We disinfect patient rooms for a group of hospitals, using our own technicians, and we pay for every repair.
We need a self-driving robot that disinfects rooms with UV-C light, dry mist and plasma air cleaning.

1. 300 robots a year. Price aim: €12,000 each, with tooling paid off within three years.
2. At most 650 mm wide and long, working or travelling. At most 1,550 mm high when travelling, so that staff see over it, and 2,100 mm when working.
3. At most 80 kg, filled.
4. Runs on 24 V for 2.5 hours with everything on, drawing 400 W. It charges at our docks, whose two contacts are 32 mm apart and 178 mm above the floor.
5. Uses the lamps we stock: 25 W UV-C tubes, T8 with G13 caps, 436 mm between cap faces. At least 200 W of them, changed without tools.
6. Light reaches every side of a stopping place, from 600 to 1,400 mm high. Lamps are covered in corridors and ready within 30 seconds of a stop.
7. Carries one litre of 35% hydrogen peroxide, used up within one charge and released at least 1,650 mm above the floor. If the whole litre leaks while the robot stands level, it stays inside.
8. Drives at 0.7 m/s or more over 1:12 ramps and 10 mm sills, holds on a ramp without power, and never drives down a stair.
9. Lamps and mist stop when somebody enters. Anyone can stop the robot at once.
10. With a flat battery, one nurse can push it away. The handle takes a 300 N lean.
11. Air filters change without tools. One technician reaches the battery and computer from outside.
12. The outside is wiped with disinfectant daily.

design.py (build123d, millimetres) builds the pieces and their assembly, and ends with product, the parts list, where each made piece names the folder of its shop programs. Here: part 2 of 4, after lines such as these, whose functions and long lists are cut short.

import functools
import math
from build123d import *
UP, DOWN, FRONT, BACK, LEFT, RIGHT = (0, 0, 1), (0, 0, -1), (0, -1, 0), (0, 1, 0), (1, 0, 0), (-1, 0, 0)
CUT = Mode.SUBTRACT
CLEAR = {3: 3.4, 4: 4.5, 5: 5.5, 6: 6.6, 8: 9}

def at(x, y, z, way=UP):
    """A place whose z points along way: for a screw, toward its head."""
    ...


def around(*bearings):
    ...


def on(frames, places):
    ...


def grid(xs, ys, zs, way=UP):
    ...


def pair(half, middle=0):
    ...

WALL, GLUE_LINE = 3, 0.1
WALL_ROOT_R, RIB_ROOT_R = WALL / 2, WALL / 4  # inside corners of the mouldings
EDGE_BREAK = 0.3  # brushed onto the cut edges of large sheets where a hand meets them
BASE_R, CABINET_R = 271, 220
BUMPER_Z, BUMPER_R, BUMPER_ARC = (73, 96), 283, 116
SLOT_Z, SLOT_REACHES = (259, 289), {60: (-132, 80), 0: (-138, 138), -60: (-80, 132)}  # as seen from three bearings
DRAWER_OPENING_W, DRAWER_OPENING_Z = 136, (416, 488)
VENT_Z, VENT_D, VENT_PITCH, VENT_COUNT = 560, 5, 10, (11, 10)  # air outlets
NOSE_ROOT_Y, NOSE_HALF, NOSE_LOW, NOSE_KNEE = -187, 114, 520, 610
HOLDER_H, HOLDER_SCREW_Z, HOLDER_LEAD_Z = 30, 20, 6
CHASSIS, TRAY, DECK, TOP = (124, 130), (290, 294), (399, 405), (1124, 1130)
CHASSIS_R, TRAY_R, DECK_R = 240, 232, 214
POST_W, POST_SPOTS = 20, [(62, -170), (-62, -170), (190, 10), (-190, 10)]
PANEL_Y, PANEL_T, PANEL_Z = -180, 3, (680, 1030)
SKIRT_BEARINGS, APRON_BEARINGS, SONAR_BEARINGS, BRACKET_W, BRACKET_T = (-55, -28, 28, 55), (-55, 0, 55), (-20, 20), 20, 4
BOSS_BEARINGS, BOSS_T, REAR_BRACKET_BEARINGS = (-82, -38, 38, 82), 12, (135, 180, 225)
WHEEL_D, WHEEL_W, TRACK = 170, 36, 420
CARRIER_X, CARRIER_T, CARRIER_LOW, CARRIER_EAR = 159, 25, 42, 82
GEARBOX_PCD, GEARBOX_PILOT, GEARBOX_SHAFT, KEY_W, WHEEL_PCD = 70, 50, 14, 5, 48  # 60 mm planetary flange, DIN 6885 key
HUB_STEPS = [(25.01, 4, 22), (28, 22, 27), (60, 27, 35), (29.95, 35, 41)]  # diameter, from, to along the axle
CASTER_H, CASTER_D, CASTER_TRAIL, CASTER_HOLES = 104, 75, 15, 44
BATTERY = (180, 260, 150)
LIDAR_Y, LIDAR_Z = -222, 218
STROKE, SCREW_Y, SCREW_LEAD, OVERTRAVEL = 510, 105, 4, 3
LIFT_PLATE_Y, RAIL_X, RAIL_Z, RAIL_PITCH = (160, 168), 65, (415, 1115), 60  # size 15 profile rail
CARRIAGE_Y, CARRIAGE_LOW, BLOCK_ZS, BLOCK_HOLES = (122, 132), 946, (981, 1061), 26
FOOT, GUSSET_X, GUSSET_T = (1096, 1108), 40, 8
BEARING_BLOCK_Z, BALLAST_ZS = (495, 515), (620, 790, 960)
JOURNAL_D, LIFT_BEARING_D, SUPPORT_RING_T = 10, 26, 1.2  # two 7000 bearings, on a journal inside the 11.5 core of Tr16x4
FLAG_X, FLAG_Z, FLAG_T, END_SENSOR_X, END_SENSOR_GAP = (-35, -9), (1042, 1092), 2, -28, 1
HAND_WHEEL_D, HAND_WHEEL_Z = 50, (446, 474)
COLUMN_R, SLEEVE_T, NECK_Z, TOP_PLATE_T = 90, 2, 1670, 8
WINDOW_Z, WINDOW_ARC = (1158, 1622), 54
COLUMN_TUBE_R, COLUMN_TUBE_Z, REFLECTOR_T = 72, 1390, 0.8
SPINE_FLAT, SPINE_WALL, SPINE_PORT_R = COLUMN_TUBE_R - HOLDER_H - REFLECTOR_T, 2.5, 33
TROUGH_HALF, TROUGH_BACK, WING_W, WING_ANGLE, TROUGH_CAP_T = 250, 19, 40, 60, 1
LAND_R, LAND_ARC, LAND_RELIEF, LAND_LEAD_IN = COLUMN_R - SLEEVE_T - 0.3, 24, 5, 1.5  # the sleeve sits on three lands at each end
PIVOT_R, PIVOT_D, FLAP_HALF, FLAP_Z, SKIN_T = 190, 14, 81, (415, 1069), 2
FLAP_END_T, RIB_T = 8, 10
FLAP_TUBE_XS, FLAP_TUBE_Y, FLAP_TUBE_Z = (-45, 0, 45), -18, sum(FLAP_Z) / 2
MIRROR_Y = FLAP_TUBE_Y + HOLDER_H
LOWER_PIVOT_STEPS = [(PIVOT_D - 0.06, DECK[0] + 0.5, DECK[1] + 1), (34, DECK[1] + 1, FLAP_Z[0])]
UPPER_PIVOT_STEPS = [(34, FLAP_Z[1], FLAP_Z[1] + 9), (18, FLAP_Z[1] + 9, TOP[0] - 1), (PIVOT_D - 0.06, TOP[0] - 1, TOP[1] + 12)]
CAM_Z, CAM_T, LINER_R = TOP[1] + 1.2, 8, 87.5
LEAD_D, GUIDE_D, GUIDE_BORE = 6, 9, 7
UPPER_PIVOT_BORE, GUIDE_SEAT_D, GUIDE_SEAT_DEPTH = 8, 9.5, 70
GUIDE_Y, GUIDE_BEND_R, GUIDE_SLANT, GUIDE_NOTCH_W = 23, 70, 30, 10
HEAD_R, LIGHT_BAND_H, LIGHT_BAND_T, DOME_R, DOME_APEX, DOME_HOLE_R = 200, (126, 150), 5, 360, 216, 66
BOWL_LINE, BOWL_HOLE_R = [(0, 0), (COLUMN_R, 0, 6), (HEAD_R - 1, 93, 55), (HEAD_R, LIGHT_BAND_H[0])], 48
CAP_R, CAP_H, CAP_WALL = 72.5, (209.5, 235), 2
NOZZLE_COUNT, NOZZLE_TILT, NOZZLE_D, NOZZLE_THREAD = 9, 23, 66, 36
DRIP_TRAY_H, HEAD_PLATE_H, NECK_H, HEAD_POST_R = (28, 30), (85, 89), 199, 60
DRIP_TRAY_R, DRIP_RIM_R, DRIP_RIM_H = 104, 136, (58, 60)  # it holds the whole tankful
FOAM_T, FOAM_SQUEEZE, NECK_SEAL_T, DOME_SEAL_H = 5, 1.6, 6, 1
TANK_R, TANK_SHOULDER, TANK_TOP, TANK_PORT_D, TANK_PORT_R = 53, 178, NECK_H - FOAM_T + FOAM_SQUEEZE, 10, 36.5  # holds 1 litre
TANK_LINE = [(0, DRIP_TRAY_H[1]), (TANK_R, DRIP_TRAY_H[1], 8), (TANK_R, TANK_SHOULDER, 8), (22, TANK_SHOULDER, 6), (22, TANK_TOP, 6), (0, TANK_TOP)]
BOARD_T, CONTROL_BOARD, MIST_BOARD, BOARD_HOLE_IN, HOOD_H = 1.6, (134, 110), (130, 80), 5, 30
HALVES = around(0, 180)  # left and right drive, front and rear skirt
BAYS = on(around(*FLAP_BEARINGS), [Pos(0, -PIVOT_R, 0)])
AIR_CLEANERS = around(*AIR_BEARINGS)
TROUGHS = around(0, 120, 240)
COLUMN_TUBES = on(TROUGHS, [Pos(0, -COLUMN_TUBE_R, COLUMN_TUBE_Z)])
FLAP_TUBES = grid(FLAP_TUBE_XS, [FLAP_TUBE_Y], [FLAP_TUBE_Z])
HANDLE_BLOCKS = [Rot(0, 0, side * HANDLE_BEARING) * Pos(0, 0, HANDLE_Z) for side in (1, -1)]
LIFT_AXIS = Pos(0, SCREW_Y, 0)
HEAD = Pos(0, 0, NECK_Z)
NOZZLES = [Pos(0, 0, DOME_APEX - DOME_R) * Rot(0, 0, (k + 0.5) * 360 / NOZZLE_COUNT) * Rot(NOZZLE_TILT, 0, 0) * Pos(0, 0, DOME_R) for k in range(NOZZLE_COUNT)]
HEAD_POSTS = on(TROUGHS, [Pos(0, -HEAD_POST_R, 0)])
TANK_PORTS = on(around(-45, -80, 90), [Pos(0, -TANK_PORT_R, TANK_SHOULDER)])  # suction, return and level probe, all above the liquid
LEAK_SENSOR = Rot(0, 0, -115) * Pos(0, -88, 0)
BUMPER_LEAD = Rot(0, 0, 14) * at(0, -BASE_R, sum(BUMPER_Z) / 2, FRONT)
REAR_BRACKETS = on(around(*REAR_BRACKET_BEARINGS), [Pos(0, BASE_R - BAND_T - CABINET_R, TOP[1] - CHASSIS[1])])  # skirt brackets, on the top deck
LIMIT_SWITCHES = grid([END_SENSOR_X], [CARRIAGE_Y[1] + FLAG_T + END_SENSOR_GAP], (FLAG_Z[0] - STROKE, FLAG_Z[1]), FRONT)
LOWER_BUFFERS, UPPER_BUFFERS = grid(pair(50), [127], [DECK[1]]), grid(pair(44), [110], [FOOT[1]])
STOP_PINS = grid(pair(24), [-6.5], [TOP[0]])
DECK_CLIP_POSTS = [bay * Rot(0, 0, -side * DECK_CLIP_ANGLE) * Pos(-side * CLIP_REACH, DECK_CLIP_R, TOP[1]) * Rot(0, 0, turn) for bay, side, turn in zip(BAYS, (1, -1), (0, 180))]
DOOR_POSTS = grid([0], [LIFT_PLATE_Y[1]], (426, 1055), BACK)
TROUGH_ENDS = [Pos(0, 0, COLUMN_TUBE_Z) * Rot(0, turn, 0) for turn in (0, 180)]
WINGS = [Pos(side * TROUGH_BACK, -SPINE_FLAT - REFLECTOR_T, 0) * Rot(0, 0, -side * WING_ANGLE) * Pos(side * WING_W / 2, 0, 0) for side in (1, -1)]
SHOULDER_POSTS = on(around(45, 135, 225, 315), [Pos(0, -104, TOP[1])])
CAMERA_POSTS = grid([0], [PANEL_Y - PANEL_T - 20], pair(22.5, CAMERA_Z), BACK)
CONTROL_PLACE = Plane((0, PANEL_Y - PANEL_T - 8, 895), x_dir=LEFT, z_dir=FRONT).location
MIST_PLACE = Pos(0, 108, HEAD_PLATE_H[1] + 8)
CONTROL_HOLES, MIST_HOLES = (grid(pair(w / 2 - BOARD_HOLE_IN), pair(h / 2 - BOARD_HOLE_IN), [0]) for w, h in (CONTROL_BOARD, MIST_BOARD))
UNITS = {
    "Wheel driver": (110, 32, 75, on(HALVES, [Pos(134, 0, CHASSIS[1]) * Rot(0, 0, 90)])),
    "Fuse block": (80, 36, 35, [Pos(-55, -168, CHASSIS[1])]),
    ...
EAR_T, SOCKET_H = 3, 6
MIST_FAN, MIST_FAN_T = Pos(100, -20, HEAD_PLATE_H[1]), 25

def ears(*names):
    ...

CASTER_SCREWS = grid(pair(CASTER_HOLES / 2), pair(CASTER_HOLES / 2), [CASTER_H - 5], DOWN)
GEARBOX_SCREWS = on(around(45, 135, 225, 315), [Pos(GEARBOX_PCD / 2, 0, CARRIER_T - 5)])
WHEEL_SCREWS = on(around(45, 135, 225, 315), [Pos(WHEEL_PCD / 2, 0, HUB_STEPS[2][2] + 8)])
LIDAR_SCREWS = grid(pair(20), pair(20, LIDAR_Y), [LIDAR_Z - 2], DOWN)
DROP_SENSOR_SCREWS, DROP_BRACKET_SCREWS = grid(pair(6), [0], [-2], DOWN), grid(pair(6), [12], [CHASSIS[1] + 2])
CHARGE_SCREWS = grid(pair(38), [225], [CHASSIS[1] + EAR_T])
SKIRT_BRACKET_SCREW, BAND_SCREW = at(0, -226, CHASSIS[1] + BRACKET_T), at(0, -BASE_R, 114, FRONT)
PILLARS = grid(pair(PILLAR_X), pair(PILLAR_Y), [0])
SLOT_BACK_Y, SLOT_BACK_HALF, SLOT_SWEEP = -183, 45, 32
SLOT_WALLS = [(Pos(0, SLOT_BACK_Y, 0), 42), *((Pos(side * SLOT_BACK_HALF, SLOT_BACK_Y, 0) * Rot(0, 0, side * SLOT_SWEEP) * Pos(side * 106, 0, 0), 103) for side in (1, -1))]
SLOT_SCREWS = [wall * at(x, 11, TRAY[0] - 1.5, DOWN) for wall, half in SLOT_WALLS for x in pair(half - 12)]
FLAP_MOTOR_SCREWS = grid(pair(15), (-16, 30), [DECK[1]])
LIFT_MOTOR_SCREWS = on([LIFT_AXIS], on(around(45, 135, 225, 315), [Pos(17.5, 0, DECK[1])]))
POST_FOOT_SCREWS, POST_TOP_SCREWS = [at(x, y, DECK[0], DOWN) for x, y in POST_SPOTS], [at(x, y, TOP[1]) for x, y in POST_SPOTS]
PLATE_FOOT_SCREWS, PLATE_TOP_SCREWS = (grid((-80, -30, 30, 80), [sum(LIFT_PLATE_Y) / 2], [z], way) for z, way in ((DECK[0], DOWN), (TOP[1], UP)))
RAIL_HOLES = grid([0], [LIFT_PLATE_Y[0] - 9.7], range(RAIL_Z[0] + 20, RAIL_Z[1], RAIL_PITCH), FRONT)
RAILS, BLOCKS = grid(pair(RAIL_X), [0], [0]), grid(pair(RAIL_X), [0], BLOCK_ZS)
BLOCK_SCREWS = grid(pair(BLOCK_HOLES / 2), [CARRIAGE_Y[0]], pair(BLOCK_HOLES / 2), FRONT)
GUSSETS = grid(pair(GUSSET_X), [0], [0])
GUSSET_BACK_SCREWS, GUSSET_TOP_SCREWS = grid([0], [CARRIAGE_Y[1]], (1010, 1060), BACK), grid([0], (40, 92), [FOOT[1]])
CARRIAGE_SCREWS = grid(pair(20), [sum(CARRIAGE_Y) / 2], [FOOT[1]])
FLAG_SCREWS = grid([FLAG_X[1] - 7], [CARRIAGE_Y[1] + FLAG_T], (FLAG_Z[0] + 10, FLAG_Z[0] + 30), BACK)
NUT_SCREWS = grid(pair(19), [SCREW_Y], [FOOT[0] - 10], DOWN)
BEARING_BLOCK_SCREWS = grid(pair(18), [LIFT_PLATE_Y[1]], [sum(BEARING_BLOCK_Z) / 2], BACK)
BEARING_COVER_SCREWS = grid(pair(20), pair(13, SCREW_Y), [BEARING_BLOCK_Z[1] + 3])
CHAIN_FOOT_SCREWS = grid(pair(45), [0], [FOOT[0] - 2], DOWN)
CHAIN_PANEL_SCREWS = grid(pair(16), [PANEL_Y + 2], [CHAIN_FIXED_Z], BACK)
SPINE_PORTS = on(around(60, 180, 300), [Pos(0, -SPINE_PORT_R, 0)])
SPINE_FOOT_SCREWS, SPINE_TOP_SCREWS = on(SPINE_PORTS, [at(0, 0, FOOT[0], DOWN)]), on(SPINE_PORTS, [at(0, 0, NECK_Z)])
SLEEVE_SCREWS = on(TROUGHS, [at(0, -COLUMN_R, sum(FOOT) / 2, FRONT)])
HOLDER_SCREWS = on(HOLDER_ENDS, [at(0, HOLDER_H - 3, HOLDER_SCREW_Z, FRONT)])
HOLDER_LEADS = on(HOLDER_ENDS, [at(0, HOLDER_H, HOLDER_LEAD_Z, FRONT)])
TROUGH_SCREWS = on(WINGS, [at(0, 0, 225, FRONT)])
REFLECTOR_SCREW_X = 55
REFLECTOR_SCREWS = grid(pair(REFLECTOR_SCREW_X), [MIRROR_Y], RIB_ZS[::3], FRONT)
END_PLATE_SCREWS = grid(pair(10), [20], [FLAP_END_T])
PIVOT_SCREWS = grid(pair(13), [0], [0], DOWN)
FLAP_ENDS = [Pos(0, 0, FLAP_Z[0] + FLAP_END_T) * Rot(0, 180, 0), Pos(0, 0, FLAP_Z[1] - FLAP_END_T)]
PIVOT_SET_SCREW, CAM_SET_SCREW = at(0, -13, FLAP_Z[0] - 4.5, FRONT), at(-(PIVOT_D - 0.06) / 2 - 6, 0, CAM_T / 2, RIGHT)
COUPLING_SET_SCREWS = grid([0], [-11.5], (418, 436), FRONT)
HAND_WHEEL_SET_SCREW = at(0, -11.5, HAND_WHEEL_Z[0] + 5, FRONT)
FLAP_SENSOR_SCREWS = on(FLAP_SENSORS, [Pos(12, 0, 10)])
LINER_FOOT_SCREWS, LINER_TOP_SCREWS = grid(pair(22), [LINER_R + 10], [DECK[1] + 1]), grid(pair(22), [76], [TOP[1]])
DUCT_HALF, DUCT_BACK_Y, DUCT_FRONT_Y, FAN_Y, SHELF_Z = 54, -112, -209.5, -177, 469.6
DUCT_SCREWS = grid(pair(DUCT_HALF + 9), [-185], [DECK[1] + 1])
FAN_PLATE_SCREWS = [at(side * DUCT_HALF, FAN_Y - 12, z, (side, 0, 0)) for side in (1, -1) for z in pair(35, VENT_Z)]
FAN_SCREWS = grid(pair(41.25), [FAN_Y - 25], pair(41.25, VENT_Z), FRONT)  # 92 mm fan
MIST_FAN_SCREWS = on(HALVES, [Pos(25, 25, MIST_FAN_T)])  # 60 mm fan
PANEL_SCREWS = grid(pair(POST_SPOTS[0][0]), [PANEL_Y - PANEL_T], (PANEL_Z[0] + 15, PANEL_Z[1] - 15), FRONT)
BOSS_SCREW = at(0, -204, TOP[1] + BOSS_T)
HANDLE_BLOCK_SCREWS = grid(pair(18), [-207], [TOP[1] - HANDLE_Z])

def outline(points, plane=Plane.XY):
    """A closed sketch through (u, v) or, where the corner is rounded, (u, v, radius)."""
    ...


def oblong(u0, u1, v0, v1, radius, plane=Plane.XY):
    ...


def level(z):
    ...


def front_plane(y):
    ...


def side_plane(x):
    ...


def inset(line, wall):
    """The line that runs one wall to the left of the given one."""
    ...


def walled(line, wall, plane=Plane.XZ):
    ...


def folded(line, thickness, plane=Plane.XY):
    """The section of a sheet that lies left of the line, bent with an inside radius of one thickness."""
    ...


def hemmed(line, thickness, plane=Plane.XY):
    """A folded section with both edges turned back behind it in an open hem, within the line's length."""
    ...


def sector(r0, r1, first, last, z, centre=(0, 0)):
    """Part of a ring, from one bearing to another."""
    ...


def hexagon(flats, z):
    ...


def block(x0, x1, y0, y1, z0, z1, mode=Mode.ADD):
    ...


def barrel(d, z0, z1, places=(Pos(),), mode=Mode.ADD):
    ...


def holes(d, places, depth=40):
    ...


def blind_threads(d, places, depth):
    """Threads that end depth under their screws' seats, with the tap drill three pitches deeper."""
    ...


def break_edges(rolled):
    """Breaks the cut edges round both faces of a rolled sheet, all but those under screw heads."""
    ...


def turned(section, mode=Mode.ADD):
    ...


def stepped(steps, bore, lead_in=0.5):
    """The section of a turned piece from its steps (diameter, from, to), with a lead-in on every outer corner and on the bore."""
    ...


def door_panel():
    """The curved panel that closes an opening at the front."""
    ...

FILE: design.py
def slot_line(reach, ahead):
    far = (SLOT_BACK_HALF + reach * math.cos(math.radians(SLOT_SWEEP)), SLOT_BACK_Y + reach * math.sin(math.radians(SLOT_SWEEP)))
    return inset([far, (SLOT_BACK_HALF, SLOT_BACK_Y), (-SLOT_BACK_HALF, SLOT_BACK_Y), (-far[0], far[1])], ahead)


def make_slot_liner(brushed=True):
    """The three back walls of the lidar's slot, each with its part of the floor, hanging from one strip."""
    floor = SLOT_Z[0]
    with BuildPart() as liner:
        extrude(outline([*slot_line(260, 3), (-300, -300), (300, -300)], level(floor)), -1.5)
        barrel(512, floor - 2, floor, mode=Mode.INTERSECT)
        with Locations([Pos(side * SLOT_BACK_HALF, SLOT_BACK_Y, floor) * Rot(0, 0, side * SLOT_SWEEP / 2) for side in (1, -1)]):
            Box(1, 200, 10, mode=CUT)
        extrude(outline(slot_line(212, -3) + slot_line(212, -17)[::-1], level(TRAY[0])), 1.5, dir=DOWN)
        for wall, half in SLOT_WALLS:
            extrude(wall * folded([(6, TRAY[0]), (0, TRAY[0]), (0, floor), (-6, floor)], 1.5, Plane.YZ), half, both=True)
        holes(52, [at(0, LIDAR_Y, floor)])
        holes(5, SLOT_SCREWS, 3)
        if brushed:
            floors = liner.faces().filter_by(Plane.XY).filter_by_position(Axis.Z, floor - 2, floor + 0.5)
            cuts = [face for face in liner.faces() if abs(face.normal_at().Z) < 0.01 and face.area > 20]
            chamfer([edge for edge in floors.edges() if any(edge in cut.edges() for cut in cuts)], EDGE_BREAK)
    return liner.part


def make_tray():
    with BuildPart() as tray:
        barrel(2 * TRAY_R, *TRAY)
        extrude(oblong(-55, 55, -162, -122, 12, level(TRAY[0])), 5, mode=CUT)
        barrel(CLEAR[8], *TRAY, PILLARS, CUT)
        barrel(44, *TRAY, grid(pair(175), [100], [0]) + [Pos(-110, 162, 0)], CUT)  # room air rises here to the filters
        barrel(56, *TRAY, [LIFT_AXIS], CUT)  # the lift motor drops out here
        holes(44, UNITS["Speaker"][3])
        holes(4, SLOT_SCREWS + ears("Computer", "Router", "Converter", "Safety relay", "Gas sensor", "Speaker"))
    return tray.part


# Cabinet frame

LAMP_CABLE_HOLES, SIGNAL_CABLE_HOLES = grid(pair(104), [160], [0]), grid(pair(34), [-150], [0])


def make_deck():
    with BuildPart() as deck:
        barrel(2 * DECK_R, *DECK)
        barrel(120, *DECK, mode=CUT)
        extrude(oblong(-45, 45, -204, -135, 12, level(DECK[0])), 10, mode=CUT)
        for cleaner in AIR_CLEANERS:
            extrude(cleaner * oblong(-19, 19, -194, -126, 8, level(DECK[0])), 10, mode=CUT)
        barrel(26, *DECK, LAMP_CABLE_HOLES, CUT)
        barrel(CLEAR[8], *DECK, PILLARS, CUT)
        barrel(16, *DECK, BAYS, CUT)
        barrel(25.3, *DECK, [LIFT_AXIS], CUT)
        holes(CLEAR[4], on(BAYS, FLAP_MOTOR_SCREWS) + LIFT_MOTOR_SCREWS + PLATE_FOOT_SCREWS)
        holes(CLEAR[6], POST_FOOT_SCREWS)
        holes(4, on(BAYS, LINER_FOOT_SCREWS) + on(AIR_CLEANERS, DUCT_SCREWS) + LOWER_BUFFERS)
    return deck.part


def make_top_deck():
    with BuildPart() as deck:
        barrel(2 * DECK_R, *TOP)
        block(-150, 150, -250, NOSE_ROOT_Y + 2, *TOP, CUT)
        extrude(oblong(-12, 12, NOSE_ROOT_Y - 7.8, -170, 3, level(TOP[0])), TOP[1] - TOP[0])  # backs the stop button's well under a blow
        for bracket in around(*REAR_BRACKET_BEARINGS):
            extrude(bracket * oblong(*pair(BRACKET_W / 2 + 3), 6 - DECK_R, -CABINET_R, 2, level(TOP[0])), 10, mode=CUT)
        barrel(2 * COLUMN_R + 5, *TOP, mode=CUT)
        barrel(64, *TOP, on(AIR_CLEANERS, [Pos(0, -150, 0)]), CUT)
        barrel(20, *TOP, LAMP_CABLE_HOLES + SIGNAL_CABLE_HOLES, CUT)
        barrel(16, *TOP, BAYS, CUT)
        barrel(12, *TOP, [LIFT_AXIS], CUT)
        barrel(5, 0, 10, on(BAYS, STOP_PINS), CUT)
        holes(CLEAR[6], POST_TOP_SCREWS)
        holes(CLEAR[5], on(HANDLE_BLOCKS, HANDLE_BLOCK_SCREWS))
        holes(CLEAR[4], PLATE_TOP_SCREWS)
        holes(CLEAR[3], on(BAYS, LINER_TOP_SCREWS))
        holes(4, on(around(*BOSS_BEARINGS), [BOSS_SCREW]) + on(REAR_BRACKETS, [SKIRT_BRACKET_SCREW]) + SHOULDER_POSTS + DECK_CLIP_POSTS)
        holes(3, on(BAYS, FLAP_SENSOR_SCREWS))
    return deck.part


def post_section():
    slot = [(3, 10.5), (3, 8.2), (5.5, 8.2), (5.5, 6.6), (2.9, 4)]  # 20 series, slot 6
    with BuildSketch() as section:
        RectangleRounded(POST_W, POST_W, 1.5)
        Circle(2.5, mode=CUT)
        with PolarLocations(0, 4):
            Polygon([(-u, v) for u, v in slot] + slot[::-1], align=None, mode=CUT)
    return section.sketch


def make_post():
    with BuildPart() as post:
        extrude(post_section(), TOP[0] - DECK[1])
        holes(6, [at(0, 0, 0, DOWN), at(0, 0, TOP[0] - DECK[1])], 17)
    return post.part


def make_board_panel():
    with BuildPart() as panel:
        extrude(oblong(-73, 73, *PANEL_Z, 5, front_plane(PANEL_Y)), PANEL_T)
        extrude(oblong(-30, 30, 955, 1015, 10, front_plane(PANEL_Y)), PANEL_T, mode=CUT)
        holes(CLEAR[4], PANEL_SCREWS + CHAIN_PANEL_SCREWS)
        holes(3, on([CONTROL_PLACE], CONTROL_HOLES))
        barrel(CLEAR[3], 0, 30, CAMERA_POSTS, CUT)
    return panel.part


def make_bay_liner():
    corner = LINER_R * math.tan(math.pi / 8)
    with BuildPart() as liner:
        extrude(folded([(LINER_R, -6), (LINER_R, corner), (corner, LINER_R), (-corner, LINER_R), (-LINER_R, corner), (-LINER_R, -6)], 1, level(DECK[1] + 3)), TOP[0] - DECK[1] - 6)
        extrude(folded([(LINER_R + 18, DECK[1] + 1), (LINER_R, DECK[1] + 1), (LINER_R, TOP[0]), (68, TOP[0])], 1, Plane.YZ), 32, both=True)
        holes(5, LINER_FOOT_SCREWS, 2)
        holes(2.2, LINER_TOP_SCREWS, 8)
    return liner.part


DUCT_TOP = VENT_Z + 62
DUCT_CABLE_HOLES = grid([0], (-156, -190), [DUCT_TOP])


def make_air_duct():
    """Its sides and lid reach the shell, so that the fan's air leaves by the outlet holes."""
    with BuildPart() as duct:  # the silicone that seals the lid's seams and grommets is left out
        extrude(folded([(DUCT_HALF, DUCT_FRONT_Y), (DUCT_HALF, DUCT_BACK_Y), (-DUCT_HALF, DUCT_BACK_Y), (-DUCT_HALF, DUCT_FRONT_Y)], 1, level(DECK[1] + 3)), DUCT_TOP - DECK[1] - 6)
        extrude(folded([(DUCT_BACK_Y, DUCT_TOP - 10), (DUCT_BACK_Y, DUCT_TOP), (-CABINET_R, DUCT_TOP)], 1, Plane.YZ), DUCT_HALF - 3, both=True)
        block(*pair(DUCT_HALF - 1.4), DUCT_BACK_Y - 4, -CABINET_R, DUCT_TOP - 1, DUCT_TOP)
        for side in (1, -1):
            foot = [(side * (DUCT_HALF - 1), DECK[1] + 10), (side * (DUCT_HALF - 1), DECK[1]), (side * (DUCT_HALF + 15), DECK[1])]
            extrude(folded(foot[::side], 1, front_plane(-185)), 12, both=True)
            block(side * (DUCT_HALF - 1), side * DUCT_HALF, DUCT_BACK_Y - 4, DUCT_FRONT_Y, DUCT_TOP - 4, DUCT_TOP)
        barrel(2 * (CABINET_R - WALL) - 1, DECK[1], DUCT_TOP, mode=Mode.INTERSECT)
        holes(5, DUCT_SCREWS, 2)
        holes(12, DUCT_CABLE_HOLES, 2)
        holes(CLEAR[3], FAN_PLATE_SCREWS, 2)
    return duct.part


def make_fan_plate():
    """With its shelf over the filter it parts the fan's inlet side from its outlet side."""
    half = DUCT_HALF - 1
    with BuildPart() as plate:
        extrude(folded([(half, FAN_Y - 20), (half, FAN_Y + 1), (-half, FAN_Y + 1), (-half, FAN_Y - 20)], 1, level(SHELF_Z + 3)), DUCT_TOP - SHELF_Z - 4.4)
        extrude(folded([(DUCT_FRONT_Y, SHELF_Z), (FAN_Y + 1, SHELF_Z), (FAN_Y + 1, SHELF_Z + 10)], 1, Plane.YZ), half - 3, both=True)
        holes(88, [at(0, FAN_Y, VENT_Z, FRONT)], 2)
        holes(CLEAR[4], FAN_SCREWS)
        holes(2.2, FAN_PLATE_SCREWS, 3)
    return plate.part


def make_filter_seat():
    with BuildPart() as seat:
        extrude(oblong(-51, 51, -205, DUCT_BACK_Y - 3, 4, level(DECK[1])), 12)
        extrude(oblong(-42, 42, -196, DUCT_BACK_Y - 12, 6, level(DECK[1])), 12, mode=CUT)
    return seat.part


DRAWER_Z, DRAWER_MAGNET = DECK[1] + 12, at(0, DUCT_BACK_Y - 1, 450, BACK)
DRAWER_HALF, DRAWER_H, DRAWER_DRAFT = 52, 52, 0.6
FILTER, FILTER_Y = (95, 91, DRAWER_H - WALL), -163.5  # it seals on the drawer's floor, inside the rounded corners
DRAWER_SEAL_Z, SIDE_SEAL, BACK_SEAL = DRAWER_Z + 42, (6, 2, 95), (6, 1, 104)  # foam tape in the duct: width, thickness, length
SIDE_SEALS = [Pos(side * (DUCT_HALF - 1), DUCT_BACK_Y - 2 - SIDE_SEAL[2] / 2, DRAWER_SEAL_Z) * Rot(0, 0, -side * 90) for side in (1, -1)]
BACK_SEAL_PLACE = Pos(0, DUCT_BACK_Y - 1, DRAWER_SEAL_Z)


def drawer_window():
    return oblong(-42, 42, -196, DUCT_BACK_Y - 12, 6, level(DRAWER_Z))


def drawer_plan(wall=0.0):
    return oblong(*pair(DRAWER_HALF - wall), -230, DUCT_BACK_Y - 1.3 - wall, WALL + 2 - wall, level(DRAWER_Z + wall))


def drawer_corners(body, wall=0.0):
    """The upright edges where the sides meet the back of the front."""
    return [body.edges().sort_by_distance((x, -math.sqrt((CABINET_R - WALL) ** 2 - x ** 2), DRAWER_Z + DRAWER_H / 2))[0] for x in pair(DRAWER_HALF - wall)]


def make_filter_drawer(drilled=True):
    half, top = DRAWER_OPENING_W / 2 - 1.5, DRAWER_OPENING_Z[1] - 5
    behind_front = [(0, DRAWER_Z), (CABINET_R - 3.5, DRAWER_Z), (CABINET_R - 2.8, top), (0, top)]
    with BuildPart() as pocket:
        extrude(drawer_plan(WALL), DRAWER_H, taper=-DRAWER_DRAFT)
        turned(behind_front, Mode.INTERSECT)
        fillet(pocket.faces().sort_by(Axis.Z)[0].edges() + drawer_corners(pocket, WALL), WALL_ROOT_R)
    with BuildPart() as drawer:
        extrude(outline([(-half, DRAWER_Z), (half, DRAWER_Z), (half - 0.7, top, 3), (0.7 - half, top, 3)], front_plane(-190)), 40)
        turned(behind_front, CUT)
        extrude(drawer_plan(), DRAWER_H, taper=DRAWER_DRAFT)
        turned([(0, DRAWER_Z), (CABINET_R, DRAWER_Z), (CABINET_R - 0.7, top), (0, top)], Mode.INTERSECT)
        fillet(drawer_corners(drawer), WALL_ROOT_R)
        add(pocket.part, mode=CUT)
        extrude(drawer_window(), WALL, mode=CUT)
        if drilled:
            holes(10.2, [DRAWER_MAGNET], 6)
    return drawer.part


# Lift


def make_lift_plate():
    with BuildPart() as plate:
        block(-88, 88, *LIFT_PLATE_Y, DECK[1], TOP[0])
        extrude(oblong(-40, 40, HAND_WHEEL_Z[0] - 6, HAND_WHEEL_Z[1] + 14, 10, front_plane(LIFT_PLATE_Y[1])), 10, mode=CUT)  # a hand reaches the wheel from the service door
        holes(8, LIMIT_SWITCHES)
        holes(4, on(RAILS, RAIL_HOLES) + ears("Ballast") + DOOR_POSTS)
        holes(CLEAR[5], BEARING_BLOCK_SCREWS)
        blind_threads(4, PLATE_FOOT_SCREWS + PLATE_TOP_SCREWS, 17.5)
    return plate.part


BEARING_NIP = 0.2  # the outer rings stand so far proud, for the cover to clamp


def bearing_block_outline():
    return oblong(-28, 28, SCREW_Y - 21, LIFT_PLATE_Y[0], 3, level(BEARING_BLOCK_Z[0]))


def make_bearing_block():
    (low, top), seat = BEARING_BLOCK_Z, LIFT_BEARING_D / 2
    with BuildPart() as housing:
        extrude(bearing_block_outline(), top - low - BEARING_NIP)
        revolve(LIFT_AXIS * outline([(0, low), (seat - 2, low), (seat - 2, top - 16), (seat, top - 16), (seat, top - 0.7), (seat + 0.7, top), (0, top)], Plane.XZ), LIFT_AXIS.z_axis, mode=CUT)
        holes(4, BEARING_COVER_SCREWS)
        blind_threads(5, BEARING_BLOCK_SCREWS, 21.5)
    return housing.part


def make_bearing_cover():
    with BuildPart() as cover:
        extrude(oblong(-27, 27, *pair(20, SCREW_Y), 4, level(BEARING_BLOCK_Z[1])), 3)
        barrel(LIFT_BEARING_D - 4, 0, 600, [LIFT_AXIS], CUT)
        holes(CLEAR[4], BEARING_COVER_SCREWS)
    return cover.part


def make_carriage_plate():
    half = [(32, 1040, 8), (32, CARRIAGE_LOW, 3), (85, CARRIAGE_LOW, 3), (85, FOOT[0], 3)]
    with BuildPart() as plate:
        extrude(outline(half + [(-u, v, r) for u, v, r in half[::-1]], front_plane(CARRIAGE_Y[1])), CARRIAGE_Y[1] - CARRIAGE_Y[0])
        holes(CLEAR[4], on(BLOCKS, BLOCK_SCREWS) + on(GUSSETS, GUSSET_BACK_SCREWS))
        holes(4, FLAG_SCREWS)
        blind_threads(4, CARRIAGE_SCREWS, 21.5)
    return plate.part


def make_lift_flag():
    """Steel, for the inductive end sensors: it slides across their faces, so no overtravel can strike them."""
    with BuildPart() as flag:
        extrude(oblong(*FLAG_X, *FLAG_Z, 2, front_plane(CARRIAGE_Y[1] + FLAG_T)), FLAG_T)
        holes(CLEAR[4], FLAG_SCREWS)
    return flag.part


def make_gusset():
    with BuildPart() as gusset:
        extrude(outline([(28, FOOT[0]), (28, FOOT[0] - 18, 4), (CARRIAGE_Y[0] - 18, 998, 4), (CARRIAGE_Y[0], 998), (CARRIAGE_Y[0], FOOT[0])], Plane.YZ), GUSSET_T / 2, both=True)
        blind_threads(4, GUSSET_BACK_SCREWS + GUSSET_TOP_SCREWS, 21.5)
    return gusset.part


def sleeve_seat(low, top):
    """A disc with three lands; a sleeve that is out of round gives between them."""
    barrel(2 * (LAND_R - LAND_RELIEF), low, top)
    for trough in TROUGHS:
        extrude(trough * sector(LAND_R - 2 * LAND_RELIEF, LAND_R, *pair(-LAND_ARC / 2), low), top - low)


def make_column_foot():
    with BuildPart() as foot:
        sleeve_seat(*FOOT)
        turned([(LAND_R - LAND_LEAD_IN, FOOT[1]), (LAND_R + 1, FOOT[1] - LAND_LEAD_IN - 1), (LAND_R + 1, FOOT[1])], CUT)
        extrude(oblong(-55, 55, 0, CARRIAGE_Y[1] + 1, 5, level(FOOT[0])), FOOT[1] - FOOT[0])  # its back edge passes 2 clear of the upper end sensor
        barrel(44, *FOOT, mode=CUT)
        barrel(19, *FOOT, [LIFT_AXIS], CUT)
        holes(CLEAR[6], SPINE_FOOT_SCREWS)
        holes(CLEAR[4], on(GUSSETS, GUSSET_TOP_SCREWS) + CARRIAGE_SCREWS)
        holes(4, NUT_SCREWS + UPPER_BUFFERS + CHAIN_FOOT_SCREWS)
        blind_threads(4, SLEEVE_SCREWS, 11.5)
    return foot.part


# Column


def spine_section():
    with BuildSketch(level(FOOT[1])) as section:
        RegularPolygon(SPINE_FLAT, 6, major_radius=False)
        RegularPolygon(SPINE_FLAT - SPINE_WALL, 6, major_radius=False, mode=CUT)
        fillet(section.vertices(), 2)
        with Locations(SPINE_PORTS):
            Circle(5.5)
            Rectangle(8, 7, align=(Align.CENTER, Align.MAX))
            Circle(2.5, mode=CUT)
    return section.sketch


def make_spine():
    with BuildPart() as spine:
        extrude(spine_section(), NECK_Z - TOP_PLATE_T - FOOT[1])
        holes(6, SPINE_FOOT_SCREWS + SPINE_TOP_SCREWS, 28)
        holes(2.3, on(COLUMN_TUBES, HOLDER_SCREWS), 10)
        holes(8, on(COLUMN_TUBES, HOLDER_LEADS), 10)
    return spine.part


def trough_line():
    half = [tuple(spot(WINGS[0], x))[:2] for x in pair(-WING_W / 2)]
    return [(-u, v) for u, v in half[::-1]] + half


def make_column_reflector():
    with BuildPart() as reflector:
        extrude(hemmed(trough_line(), REFLECTOR_T, level(COLUMN_TUBE_Z)), TROUGH_HALF, both=True)
        holes(CLEAR[3], on(COLUMN_TUBES[:1], HOLDER_SCREWS) + on(TROUGH_ENDS, TROUGH_SCREWS), 10)
        holes(8, on(COLUMN_TUBES[:1], HOLDER_LEADS), 10)
    return reflector.part


def make_trough_cap():
    """Closes an end of a column reflector; its tabs lie behind the wings."""
    behind, top = REFLECTOR_T + TROUGH_CAP_T, TROUGH_HALF + 2 * TROUGH_CAP_T
    with BuildPart() as cap:
        extrude(outline([*inset(trough_line(), -1.5), *((x, 4 - COLUMN_R) for x in pair(14))], level(top)), TROUGH_CAP_T, dir=DOWN)
        for wing in WINGS:
            extrude(wing * folded([(behind, TROUGH_SCREWS[0].position.Z - 7), (behind, top), (-4, top)], TROUGH_CAP_T, Plane.YZ), 8, both=True)
        holes(2.2, TROUGH_SCREWS, 3)
    return cap.part


def make_column_sleeve(brushed=True):
    inner, outer = COLUMN_R - 5, COLUMN_R + 5
    with BuildPart() as sleeve:
        extrude(sector(COLUMN_R - SLEEVE_T, COLUMN_R, -179.8, 179.8, FOOT[0]), NECK_Z - 0.5 - FOOT[0])  # the seam is drawn open, and is welded and ground
        for trough in TROUGHS:
            extrude(trough * sector(inner, outer, *pair(-WINDOW_ARC / 2), WINDOW_Z[0]), WINDOW_Z[1] - WINDOW_Z[0], mode=CUT)
        extrude(sector(inner, outer, 139, 221, FOOT[1] + 5), -20, mode=CUT)  # notch for the foot's arm
        holes(5, SLEEVE_SCREWS, 5)
        if brushed:
            break_edges(sleeve)
    return sleeve.part


def make_column_top_plate():
    with BuildPart() as plate:
        sleeve_seat(-TOP_PLATE_T, 0)
        barrel(44, -TOP_PLATE_T, 0, mode=CUT)
        holes(CLEAR[6], SPINE_PORTS)
        holes(4, HEAD_POSTS)
    return plate.part


# Flaps, as they stand open: the tubes toward -y, the skin toward +y

SKIN_CENTRE = Pos(0, -PIVOT_R, 0)


def make_flap_skin():
    with BuildPart() as skin:
        extrude(SKIN_CENTRE * Rot(0, 0, 180) * door_panel(), FLAP_Z[1] - FLAP_Z[0])
    return skin.part

def make_flap_end_plate():
    with BuildPart() as plate:
        barrel(2 * (CABINET_R - SKIN_T), 0, FLAP_END_T, [SKIN_CENTRE])
        barrel(2 * (CABINET_R - 4), 0, FLAP_END_T, [SKIN_CENTRE.inverse()], Mode.INTERSECT)
        barrel(2 * FLAP_HALF - 2, 0, FLAP_END_T, mode=Mode.INTERSECT)
        barrel(10, 0, FLAP_END_T, mode=CUT)
        with Locations(END_PLATE_SCREWS + PIVOT_SCREWS):
            CounterSinkHole(CLEAR[4] / 2, 4.5, counter_sink_angle=90)
    return plate.part


def make_flap_rib():
    face = MIRROR_Y + REFLECTOR_T
    with BuildPart() as rib:
        block(-60, 60, face, 40, *pair(RIB_T / 2))
        barrel(2 * (CABINET_R - SKIN_T), *pair(RIB_T), [SKIN_CENTRE], Mode.INTERSECT)
        for x in pair(28):
            extrude(oblong(*pair(11, x), 0, face + 7, 3), RIB_T, both=True, mode=CUT)
        extrude(oblong(*pair(GUIDE_NOTCH_W / 2), GUIDE_Y - GUIDE_D / 2, 40, 3), RIB_T, both=True, mode=CUT)
        holes(3, grid(FLAP_TUBE_XS + pair(REFLECTOR_SCREW_X), [face], [0], FRONT))
        holes(4, END_PLATE_SCREWS)
    return rib.part


FLAP_LEAD_Z = 1022


def make_flap_reflector():
    with BuildPart() as reflector:
        extrude(hemmed([(-77, -9), (-62, MIRROR_Y), (62, MIRROR_Y), (77, -9)], REFLECTOR_T, level(FLAP_TUBE_Z)), (FLAP_Z[1] - FLAP_Z[0]) / 2 - FLAP_END_T - 0.5, both=True)
        holes(CLEAR[3], on(FLAP_TUBES, HOLDER_SCREWS) + REFLECTOR_SCREWS, 10)
        holes(8, on(FLAP_TUBES, HOLDER_LEADS), 10)
        extrude(oblong(-5, 5, *pair(14, FLAP_LEAD_Z), 4, front_plane(MIRROR_Y)), 2, both=True, mode=CUT)
    return reflector.part


def make_holder_hood():
    """Lies on the feet of three holders, and shields their ends."""
    with BuildPart() as hood:
        extrude(folded([(HOLDER_H - 3, 13), (HOLDER_H - 3, 30), (-14, 30)], 1, Plane.YZ), 59, both=True)
        extrude(outline([(-60, 40), (-60, 4, 5), (-40, -13, 8), (40, -13, 8), (60, 4, 5), (60, 40)]), 40, mode=Mode.INTERSECT)
        holes(CLEAR[3], grid(FLAP_TUBE_XS, [HOLDER_H - 4], [HOLDER_SCREW_Z], FRONT))
    return hood.part


def make_lower_pivot():
    with BuildPart() as pivot:
        turned(stepped(LOWER_PIVOT_STEPS, 8))
        holes(4, on(FLAP_ENDS[:1], PIVOT_SCREWS))
        barrel(4, 5, -11, [PIVOT_SET_SCREW], CUT)
    return pivot.part


def make_upper_pivot():
    """The lead's guide tube enters from below, and ends under the lip that the drill leaves."""
    low, seat, end = FLAP_Z[1], GUIDE_SEAT_D / 2, FLAP_Z[1] + GUIDE_SEAT_DEPTH
    with BuildPart() as pivot:
        turned(stepped(UPPER_PIVOT_STEPS, UPPER_PIVOT_BORE))
        turned([(0, low), (seat + 0.5, low), (seat, low + 0.5), (seat, end), (0, end + seat * math.tan(math.radians(20)))], CUT)
        holes(4, on(FLAP_ENDS[1:], PIVOT_SCREWS))
    return pivot.part


def make_flap_stop_arm():
    with BuildPart() as cam:
        barrel(27, 0, CAM_T)
        extrude(oblong(0, 30, -4, 4, 1.5), CAM_T)
        barrel(PIVOT_D, 0, CAM_T, mode=CUT)
        barrel(4, 2, -8, [CAM_SET_SCREW], CUT)
    return cam.part


# Head


def make_head_bowl():
    with BuildPart() as bowl:
        revolve(walled(BOWL_LINE, WALL), Axis.Z)
        split(bisect_by=level(LIGHT_BAND_H[0]), keep=Keep.BOTTOM)
        barrel(2 * BOWL_HOLE_R, 0, WALL, mode=CUT)
        barrel(CLEAR[4], 0, WALL, HEAD_POSTS, CUT)
    return bowl.part


def make_light_band():
    with BuildPart() as band:
        extrude(sector(HEAD_R - LIGHT_BAND_T, HEAD_R, -179.9, 179.9, LIGHT_BAND_H[0] + GLUE_LINE), LIGHT_BAND_H[1] - LIGHT_BAND_H[0] - GLUE_LINE - DOME_SEAL_H)
    return band.part


def dome_height(r, wall=0.0):
    return DOME_APEX - DOME_R + math.sqrt((DOME_R - wall) ** 2 - r ** 2)


def dome_section(wall=0.0):
    r, low = HEAD_R - wall, LIGHT_BAND_H[1]
    with BuildSketch(Plane.XZ) as section:
        with BuildLine():
            ThreePointArc(*[(x, dome_height(x, wall)) for x in (r, r / 2, 0)])
            Polyline((0, DOME_APEX - wall), (0, low), (r, low), (r, dome_height(r, wall)))
        make_face()
        fillet(section.vertices().sort_by_distance((r, dome_height(r, wall), 0))[0], 8 - wall)
    return section.sketch


def make_head_dome():
    with BuildPart() as dome:
        revolve(dome_section() - dome_section(WALL), Axis.Z)
        barrel(2 * DOME_HOLE_R, 0, CAP_H[1], mode=CUT)
        holes(NOZZLE_THREAD + 0.5, NOZZLES, 10)
    return dome.part


NOZZLE_AIR, NOZZLE_AIR_D = on(around(*(45 * k + 22.5 for k in range(8))), [Pos(14, 0, 10)]), 3  # carrier air
DISC_LEAD = at(11.9, 0, -12, DOWN)
# The ring screws home on the seat's top land, which sets the disc seal's squeeze; a foam gasket takes up the dome's wall
SEAT_OUTSIDE = [(10.5, -20), (10.5, -12), (26, -12), (26, -7), (17, -7), (17, -4), (NOZZLE_THREAD / 2, -4), (NOZZLE_THREAD / 2, 3.8), (17.3, 4.5), (12.4, 4.5), (12.4, 6.5)]
SEAT_INSIDE = [(11, 6.5), (11, 3), (7, 3), (7, 2), (0, 2), (0, -20)]
NOZZLE_PORTS = on(HALVES, [Pos(0, 5.5, SEAT_OUTSIDE[0][1]) * Rot(180, 0, 0)])  # the liquid sweeps the disc and leaves at the uphill edge, with any gas
RING_OUTSIDE = [(NOZZLE_D / 2, -1.2), (NOZZLE_D / 2, 7), (NOZZLE_D / 2 - 3, 10)]
RING_INSIDE = [(11, 10), (6, 7.5), (6, 6.5), (18.5, 6.5), (18.5, 4.5), (NOZZLE_THREAD / 2, 4.5), (NOZZLE_THREAD / 2, -0.1), (22, -0.3)]


def make_nozzle_seat():
    with BuildPart() as seat:
        turned(SEAT_OUTSIDE + SEAT_INSIDE)
        holes(NOZZLE_AIR_D, NOZZLE_AIR)
        holes(2.5, [DISC_LEAD])
        blind_threads(5, NOZZLE_PORTS, 8)
        holes(2, NOZZLE_PORTS)
    return seat.part


def make_outlet_ring():
    with BuildPart() as ring:
        turned(RING_OUTSIDE + RING_INSIDE)
        holes(NOZZLE_AIR_D, NOZZLE_AIR, 4)
    return ring.part


def make_nozzle_gasket():
    return washer(NOZZLE_THREAD + 1, 2 * SEAT_OUTSIDE[3][0], FOAM_T)


def make_tank():
    with BuildPart() as tank:
        revolve(walled(TANK_LINE, WALL), Axis.Z)
        holes(24, [at(0, 0, TANK_TOP)], 10)
        holes(TANK_PORT_D, TANK_PORTS, 6)
    return tank.part


def make_drip_tray():
    """A basin under the head plate's drains. The posts pass through it inside chimneys as high as its rim."""
    (low, floor), (under, rim) = DRIP_TRAY_H, DRIP_RIM_H
    with BuildPart() as tray:
        revolve(walled([(0, low), (DRIP_TRAY_R, low, 8), (DRIP_RIM_R, under, 2), (DRIP_RIM_R + 4, under)], floor - low), Axis.Z)
        for post in HEAD_POSTS:
            revolve(post * outline([(0, floor), (6.6, floor), (6.1, rim, 1), (0, rim)], Plane.XZ), post.z_axis)
            revolve(post * outline([(0, low), (4.85, low), (4.3, under), (0, under)], Plane.XZ), post.z_axis, mode=CUT)
        barrel(CLEAR[4], under, rim, HEAD_POSTS, CUT)
    return tray.part


HEAD_CABLE_HOLE, HEAD_DRAINS = Rot(0, 0, -105) * Pos(0, -153, 0), on(around(-20, 130), [Pos(0, -100, 0)])


def make_head_plate():
    with BuildPart() as plate:
        barrel(350, *HEAD_PLATE_H)
        barrel(2 * TANK_R + 2, *HEAD_PLATE_H, mode=CUT)
        barrel(CLEAR[4], *HEAD_PLATE_H, HEAD_POSTS, CUT)
        barrel(12, *HEAD_PLATE_H, [HEAD_CABLE_HOLE], CUT)
        barrel(8, *HEAD_PLATE_H, [LEAK_SENSOR], CUT)
        barrel(3.5, *HEAD_PLATE_H, HEAD_DRAINS, CUT)
        holes(56, [MIST_FAN])
        holes(4, on([HEAD.inverse()], ears("Pump")) + on([MIST_FAN], MIST_FAN_SCREWS))
        holes(3, on([MIST_PLACE], MIST_HOLES))
    return plate.part


NECK_TOP, GROOVE_H, GROOVE_R, NECK_FLANGE_R, SPOUT_R = CAP_H[1] - CAP_WALL, (225, 227.7), 29, 70, 9
NECK_FLANGE_H, SPOUT_TIP = 213.5, NECK_H - 8  # the gate's stub is on the spout's tip, which hangs free in the tank


def make_filler_neck(grooved=True):
    """A spout into the tank, a moat for spills, and a flange that holds the dome down."""
    floor, rim = NECK_H + WALL, NECK_FLANGE_H
    with BuildPart() as neck:
        turned([(SPOUT_R, SPOUT_TIP), (11.3, SPOUT_TIP), (11.5, NECK_H), (65.2, NECK_H, 1), (65.6, rim), (NECK_FLANGE_R, rim), (NECK_FLANGE_R, rim + WALL, 1),
                (62.8, rim + WALL), (62.4, floor, 1), (30.6, floor, 1), (30.3, NECK_TOP - 2), (29.5, NECK_TOP), (27.2, NECK_TOP), (26.9, floor, 1), (SPOUT_R + 0.2, floor)])
        if grooved:
            turned([(GROOVE_R, GROOVE_H[0]), (32, GROOVE_H[0]), (32, GROOVE_H[1]), (GROOVE_R, GROOVE_H[1])], CUT)
        with Locations(on(HEAD_POSTS, [Pos(0, 0, floor + 8)])):
            Cone(4.2, 4.5, 16, mode=CUT)
        barrel(CLEAR[4], NECK_H, floor, HEAD_POSTS, CUT)
    return neck.part


def make_filler_cap():
    low, top = CAP_H
    with BuildPart() as cap:
        turned([(CAP_R - CAP_WALL, low), (CAP_R, low), (CAP_R - 0.5, top, 6), (1, top), (1.1, NECK_TOP), (CAP_R - CAP_WALL - 0.5, NECK_TOP, 4)])
        turned([(30.55, NECK_TOP), (30.7, NECK_TOP - 10), (31.4, NECK_TOP - 12), (32.4, NECK_TOP - 12), (32.55, NECK_TOP)])  # a sleeve that squeezes the O-ring
    return cap.part


def washer(bore, outside, thickness):
    with BuildPart() as ring:
        barrel(outside, 0, thickness)
        barrel(bore, 0, thickness, mode=CUT)
    return ring.part


def make_head_seal():
    """With the tank seal it closes the head plate, so that the fan's air leaves by the outlets and spilt liquid by the drains."""
    return washer(332, 378, FOAM_T)


def make_tank_seal():
    with BuildPart() as seal:
        barrel(136, 0, FOAM_T)
        barrel(2 * TANK_R - 4, 0, FOAM_T, mode=CUT)
        barrel(8.5, 0, FOAM_T, HEAD_POSTS, CUT)
    return seal.part


def make_neck_seal():
    """Squeezed by a third: it holds the dome down whatever the heights of bowl, band and dome add up to."""
    return washer(2 * DOME_HOLE_R - 0.5, 2 * NECK_FLANGE_R, NECK_SEAL_T)


def make_board_hood():
    """Sheds drips from the nozzles clear of the mist board."""
    u, v = MIST_BOARD[0] / 2 + 10, MIST_BOARD[1] / 2 + 8
    with BuildPart() as hood:
        extrude(folded([(-u, -6), (-u, 0), (u, 0), (u, -6)], 1, Plane.XZ), v, both=True)
        barrel(CLEAR[3], 0, 1, MIST_HOLES, CUT)
    return hood.part


def make_tank_gasket():
    return washer(23.5, 36, FOAM_T)


def bare_board(size, screws):
    with BuildPart() as board:
        extrude(oblong(*pair(size[0] / 2), *pair(size[1] / 2), 3), BOARD_T)
        barrel(3.2, 0, BOARD_T, screws, CUT)
    return board.part


def make_control_board():
    return bare_board(CONTROL_BOARD, CONTROL_HOLES)


def make_mist_board():
    return bare_board(MIST_BOARD, MIST_HOLES)


# Bought parts, modelled to their outside sizes


@functools.cache
def make_screw(standard, d, length):
    tip = [(0, -length), (0.39 * d, -length), (d / 2, 0.11 * d - length)]
    if standard == "ISO4762":
        r = {3: 5.5, 4: 7, 5: 8.5, 6: 10}[d] / 2
        head = [(d / 2, 0), (r, 0), (r, 0.9 * d), (0.9 * r, d), (0, d)]
    elif standard == "ISO7380":
        r = {3: 5.7, 4: 7.6, 6: 10.5, 8: 14}[d] / 2
        head = [(d / 2, 0), (r, 0), (r, 0.08 * d), (0.9 * r, 0.22 * d), (0.42 * d, 0.55 * d), (0, 0.55 * d)]
    elif standard == "ISO10642":
        head = [(d / 2, -0.62 * d), (1.12 * d, 0), (0, 0)]
    elif standard == "TAPPING":
        tip, head = [(0, -length), (0.3, -length), (d / 2, 0.8 * d - length)], [(d / 2, 0), (2.75, 0), (2.75, 1.4), (1.8, 2.4), (0, 2.4)]
    else:
        head = [(d / 2, 0), (0, 0)]
    with BuildPart() as screw:
        turned(tip + head)
        if standard != "ROD":
            extrude(hexagon(d * {"ISO4762": 0.78, "ISO4026": 0.5}.get(standard, 0.62), head[-1][1]), -0.35 * d, mode=CUT)
    return screw.part


@functools.cache
def make_standoff(d, length):
    with BuildPart() as standoff:
        extrude(hexagon({3: 5.5, 4: 7}[d], 0), length)
        barrel(d, -2 * d, 0)
        barrel(d, length - (7 if d == 3 else 10), length, mode=CUT)
    return standoff.part


def make_nut(d, flats, height):
    with BuildPart() as nut:
        extrude(hexagon(flats, 0), height)
        barrel(d, 0, height, mode=CUT)
    return nut.part


def round_part(section):
    with BuildPart() as part:
        turned(section)
    return part.part


def make_bush(bore, length, flange):
    r = bore / 2
    return round_part([(r, 1 - length), (r + 0.7, 1 - length), (r + 1.03, 1.5 - length), (r + 1.03, 0), (flange / 2, 0), (flange / 2, 1), (r, 1)])


def make_grommet(hole, plate):
    r = hole / 2
    return round_part([(r - 1, -plate - 2), (r - 0.3, -plate - 2), (r + 0.5, -plate - 0.1), (r - 0.05, -plate - 0.1), (r - 0.05, 0), (r + 1.5, 0), (r + 1.5, 1), (r - 1, 1)])


def make_head_grommet():
    low = HEAD_PLATE_H[0] - HEAD_PLATE_H[1]
    return round_part([(3, low - 2), (5.7, low - 2), (6.7, low - 0.1), (6, low - 0.1), (6, 0), (8, 0), (8, 1.5), (4, 5), (3, 5)])


def make_wheel_gearmotor():
    with BuildPart() as motor:
        extrude(oblong(-30, 30, -30, 30, 4), -10)
        barrel(GEARBOX_PILOT - 0.04, 0, 2.8)
        barrel(31, 1.8, 2.8, mode=CUT)
        barrel(60, -10, -54)  # two planetary stages
        extrude(oblong(-30, 30, -30, 30, 4, level(-54)), -8)
        extrude(oblong(-29, 29, -29, 29, 10, level(-62)), -55)  # motor
        barrel(56, -117, -139)  # brake
        barrel(48, -139, -154)  # encoder
        block(29, 39, -8, 8, -102, -78)  # socket
        barrel(17.2, -12, 2.8, mode=CUT)
        holes(5, GEARBOX_SCREWS, CARRIER_T + 5)
    return motor.part


def key_outline():
    with BuildSketch(side_plane(4)) as shape:
        with Locations((0, 19.5)):
            SlotOverall(25, KEY_W, rotation=90)
    return shape.sketch


def make_wheel_gearmotor_shaft():
    with BuildPart() as shaft:
        turned([(0, -12), (8.55, -12), (8.55, 4), (6.99, 4), (6.99, 34.5), (6.5, 35), (2.5, 35), (2.5, 20), (0, 20)])
        extrude(key_outline(), KEY_W, mode=CUT)
    return shaft.part


def make_wheel_key():
    with BuildPart() as key:
        extrude(key_outline(), KEY_W)
    return key.part


WHEEL_SIDES = pair(-WHEEL_W / 2, TRACK / 2 - CARRIER_X)


def make_wheel_rim():
    (inner, outer), web = WHEEL_SIDES, HUB_STEPS[2][2]
    with BuildPart() as rim:
        turned([(15, web), (64, web, 1), (64, inner), (70, inner), (70, outer), (64, outer), (62, web + 8, 4), (15, web + 8)])
        holes(CLEAR[6], WHEEL_SCREWS)
        barrel(20, inner, outer, on(around(*range(0, 360, 60)), [Pos(46, 0, 0)]), CUT)
    return rim.part


def make_tyre():
    inner, outer = WHEEL_SIDES
    return round_part([(70, inner), (WHEEL_D / 2, inner, 6), (WHEEL_D / 2, outer, 6), (70, outer)])


def make_caster_plate():
    with BuildPart() as plate:
        extrude(oblong(-30, 30, -30, 30, 6, level(CASTER_H)), -5)
        turned([(0, 84), (9, 84), (9, 86.9), (5.97, 86.9), (5.97, 93), (25, 93), (25, 100), (0, 100)])
        holes(CLEAR[6], CASTER_SCREWS)
    return plate.part


CASTER_AXLE = at(0, CASTER_TRAIL, CASTER_D / 2, LEFT)


def make_caster_fork():
    with BuildPart() as fork:
        extrude(outline([(-19, 88), (CASTER_TRAIL - 8, 27, 7), (CASTER_TRAIL + 12, 27, 7), (19, 88)], Plane.YZ), 16, both=True)
        block(-13, 13, -30, 60, 0, 87, CUT)
        barrel(51, 87, 93)
        barrel(12, 80, 93, mode=CUT)
        barrel(7.94, -16.5, 16.5, [CASTER_AXLE])
    return fork.part


def make_caster_wheel():
    return round_part([(4, -12.8), (10, -12.8), (12, -9), (24, -9), (26, -12), (CASTER_D / 2, -12, 5), (CASTER_D / 2, 12, 5), (26, 12), (24, 9), (12, 9), (10, 12.8), (4, 12.8)])


BATTERY_SOCKET_Z = 232


def make_battery():
    width, length, height = BATTERY
    with BuildPart() as battery:
        extrude(oblong(*pair(width / 2), *pair(length / 2), 6, level(CHASSIS[1])), height)
        block(-18, 18, *pair(length / 2 + 4), *pair(8, BATTERY_SOCKET_Z))
    return battery.part


@functools.cache
def make_unit(name):
    length, width, height, _ = UNITS[name]
    with BuildPart() as case:
        extrude(oblong(*pair(length / 2), *pair(width / 2), 3), height)
        extrude(oblong(*pair(length / 2 + 11), *pair(min(width / 2 - 1, 20)), 3), EAR_T)
        holes(CLEAR[4], grid(pair(length / 2 + 6), [0], [EAR_T]))
        if name == "Ballast":
            block(-25, 25, *pair(width / 2 + SOCKET_H), 6, 18)
        else:
            block(*pair(length / 2 - 4), -6, 6, height, height + SOCKET_H)
        if name in ("Computer", "Ballast"):
            for y in range(12, width // 2 - 6, 8):
                for side in (1, -1):
                    block(*pair(length), side * y, side * (y + 4), height - 5, height, CUT)
    return case.part


def make_lidar():
    with BuildPart() as lidar:
        extrude(oblong(-25, 25, *pair(25, LIDAR_Y), 3, level(LIDAR_Z)), 35)
        holes(3, LIDAR_SCREWS, 8)
    return lidar.part


def make_lidar_window():
    return round_part([(0, 35), (24, 35), (22, 70, 3), (0, 70)])


def make_drop_sensor():
    with BuildPart() as sensor:
        extrude(oblong(-11, 11, -7, 7, 2), 15)
        barrel(4, 15, 16, grid(pair(2.5), [0], [0]))
        holes(3, DROP_SENSOR_SCREWS, 8)
    return sensor.part


def make_sonar():
    return round_part([(0, -18), (8, -18), (8, 0), (10, 0), (9.5, 1.2), (6.5, 1.2), (6.5, 0.6), (0, 0.6)])


def make_person_sensor():
    return round_part([(0, -12), (4.95, -12), (4.95, 0.25), (6, 0.25), (5, 1.5), (0, 2.5)])


def make_bumper():
    with BuildPart() as bumper:
        section = [(BASE_R, BUMPER_Z[0]), (BUMPER_R, BUMPER_Z[0], 6), (BUMPER_R, BUMPER_Z[1], 6), (BASE_R, BUMPER_Z[1])]
        revolve(Rot(0, 0, -90 - BUMPER_ARC / 2) * outline(section, Plane.XZ), Axis.Z, BUMPER_ARC)
        barrel(6, -6, 3, [BUMPER_LEAD])
    return bumper.part


def make_charge_block():
    with BuildPart() as body:
        extrude(oblong(-44, 44, 217, 233, 3, level(CHASSIS[1])), EAR_T)
        extrude(outline([(218, CHASSIS[1]), (236, CHASSIS[1]), (236, 166, 4), (267, 166), (267, 190), (218, 190, 6)], Plane.YZ), 30, both=True)
        holes(CLEAR[4], CHARGE_SCREWS)
        holes(6, grid(pair(16), [267], [178], BACK), 12)
    return body.part


def make_charge_contact():
    with BuildPart() as pad:
        extrude(oblong(-9, 9, 170, 186, 2, front_plane(269)), 2)
        barrel(6, -10, 0, [at(0, 267, 178, BACK)])
    return pad.part


def make_flap_gearmotor():
    with BuildPart() as motor:
        extrude(oblong(-20, 20, -20, 38, 4, level(DECK[0])), -36)
        barrel(31, 0, 57, [at(0, 38, DECK[0] - 18, BACK)])
        barrel(26, 57, 69, [at(0, 38, DECK[0] - 18, BACK)])  # encoder
        barrel(8.05, DECK[0] - 20, DECK[0], mode=CUT)
        holes(4, FLAP_MOTOR_SCREWS, 14)
    return motor.part


def d_shaft(length, flat):
    with BuildPart() as shaft:
        barrel(7.97, DECK[0] - 20, DECK[0] + length)
        block(-5, 5, -5, -flat, DECK[0] + 4, DECK[0] + length, CUT)
    return shaft.part


def make_lift_gearmotor():
    with BuildPart() as motor:
        for d, low, top in ((25, 0, 2), (42, -32, 0), (40, -88, -32), (36, -102, -88)):  # pilot, gear, motor, encoder
            barrel(d, DECK[0] + low, DECK[0] + top, [LIFT_AXIS])
        block(-26, 0, *pair(7, SCREW_Y), DECK[0] - 86, DECK[0] - 74)
        barrel(8.05, DECK[0] - 20, DECK[0] + 2, [LIFT_AXIS], CUT)
        holes(4, LIFT_MOTOR_SCREWS, 14)
    return motor.part


def make_coupling():
    with BuildPart() as coupling:
        turned(stepped([(25, 412, 424), (22, 424, 430), (25, 430, 442)], 8))
        barrel(4, 2, -9, COUPLING_SET_SCREWS, CUT)
    return coupling.part


def make_lead_screw():
    shoulder, neck, journal = BEARING_BLOCK_Z[1] + SUPPORT_RING_T, BEARING_BLOCK_Z[1] - 28, JOURNAL_D / 2
    with BuildPart() as screw:
        turned([(0, 428), (3.99, 428), (3.99, neck), (journal, neck), (journal, shoulder), (8, shoulder), (8, TOP[0] - 4), (4.97, TOP[0] - 4), (4.97, TOP[1] + 2), (4, TOP[1] + 3), (0, TOP[1] + 3)])
        block(-5, 5, -5, -3.5, 428, HAND_WHEEL_Z[0] + 12, CUT)
    return screw.part


def make_hand_wheel():
    """Winds the column up when the power is off."""
    low, top = HAND_WHEEL_Z
    with BuildPart() as wheel:
        turned(stepped([(25, low, low + 10), (HAND_WHEEL_D, low + 10, top)], 8))
        barrel(8, low, top, on(around(*range(0, 360, 30)), [Pos(HAND_WHEEL_D / 2 + 2, 0, 0)]), CUT)
        barrel(4, 2, -9, [HAND_WHEEL_SET_SCREW], CUT)
    return wheel.part


def make_lead_nut():
    with BuildPart() as nut:
        extrude(oblong(-24, 24, *pair(13, SCREW_Y), 8, level(FOOT[0])), -10)
        barrel(25, FOOT[0] - 35, FOOT[0], [LIFT_AXIS])
        barrel(16.1, FOOT[0] - 35, FOOT[0], [LIFT_AXIS], CUT)
        holes(5, NUT_SCREWS)
    return nut.part


def rail_section(z, play=0.0):
    half = [(7.5, 0), (7.5, 5), (5.5, 7), (5.5, 9), (7.5, 11), (7.5, 15 + play)]
    return outline([(side * (u + play), LIFT_PLATE_Y[0] - v) for side in (1, -1) for u, v in half[::side]], level(z))


def make_rail():
    with BuildPart() as rail:
        extrude(rail_section(RAIL_Z[0]), RAIL_Z[1] - RAIL_Z[0])
        holes(CLEAR[4], RAIL_HOLES)
        barrel(7.5, 0, 6, RAIL_HOLES, CUT)
    return rail.part


def make_rail_block():
    with BuildPart() as runner:
        extrude(oblong(-17, 17, CARRIAGE_Y[1], LIFT_PLATE_Y[0] - 4.3, 1), 30.5, both=True)
        extrude(rail_section(0, 0.03), 31, both=True, mode=CUT)
        holes(4, BLOCK_SCREWS, 15)
    return runner.part


def make_buffer(d, height):
    return round_part([(0, -6), (2, -6), (2, 0), (d / 2, 0), (d / 2, height, 2), (0, height)])


def make_limit_switch():
    return round_part([(0, -40), (4, -40), (4, -0.5), (3.5, 0), (0, 0)])


def make_leak_sensor():
    tip, top = DRIP_TRAY_H[1] + 1, HEAD_PLATE_H[1] + 6
    return round_part([(0, tip), (3, tip + 3), (3, top - 30), (4, top - 29), (4, top), (0, top)])


def make_pinch_mat():
    """Lies round the column: a finger that a window's edge or the head brings down on it stops the lift."""
    with BuildPart() as mat:
        turned([(COLUMN_R + 3, 0), (113, 0), (113, 2.5, 1), (COLUMN_R + 3, 2.5, 1)])
        barrel(9, -TOP[1], 0, SHOULDER_POSTS, CUT)
    return mat.part


def make_flap_sensor():
    with BuildPart() as sensor:
        extrude(oblong(0, 20, -5, 5, 1), 10)
        holes(CLEAR[3], [Pos(12, 0, 10)])
    return sensor.part
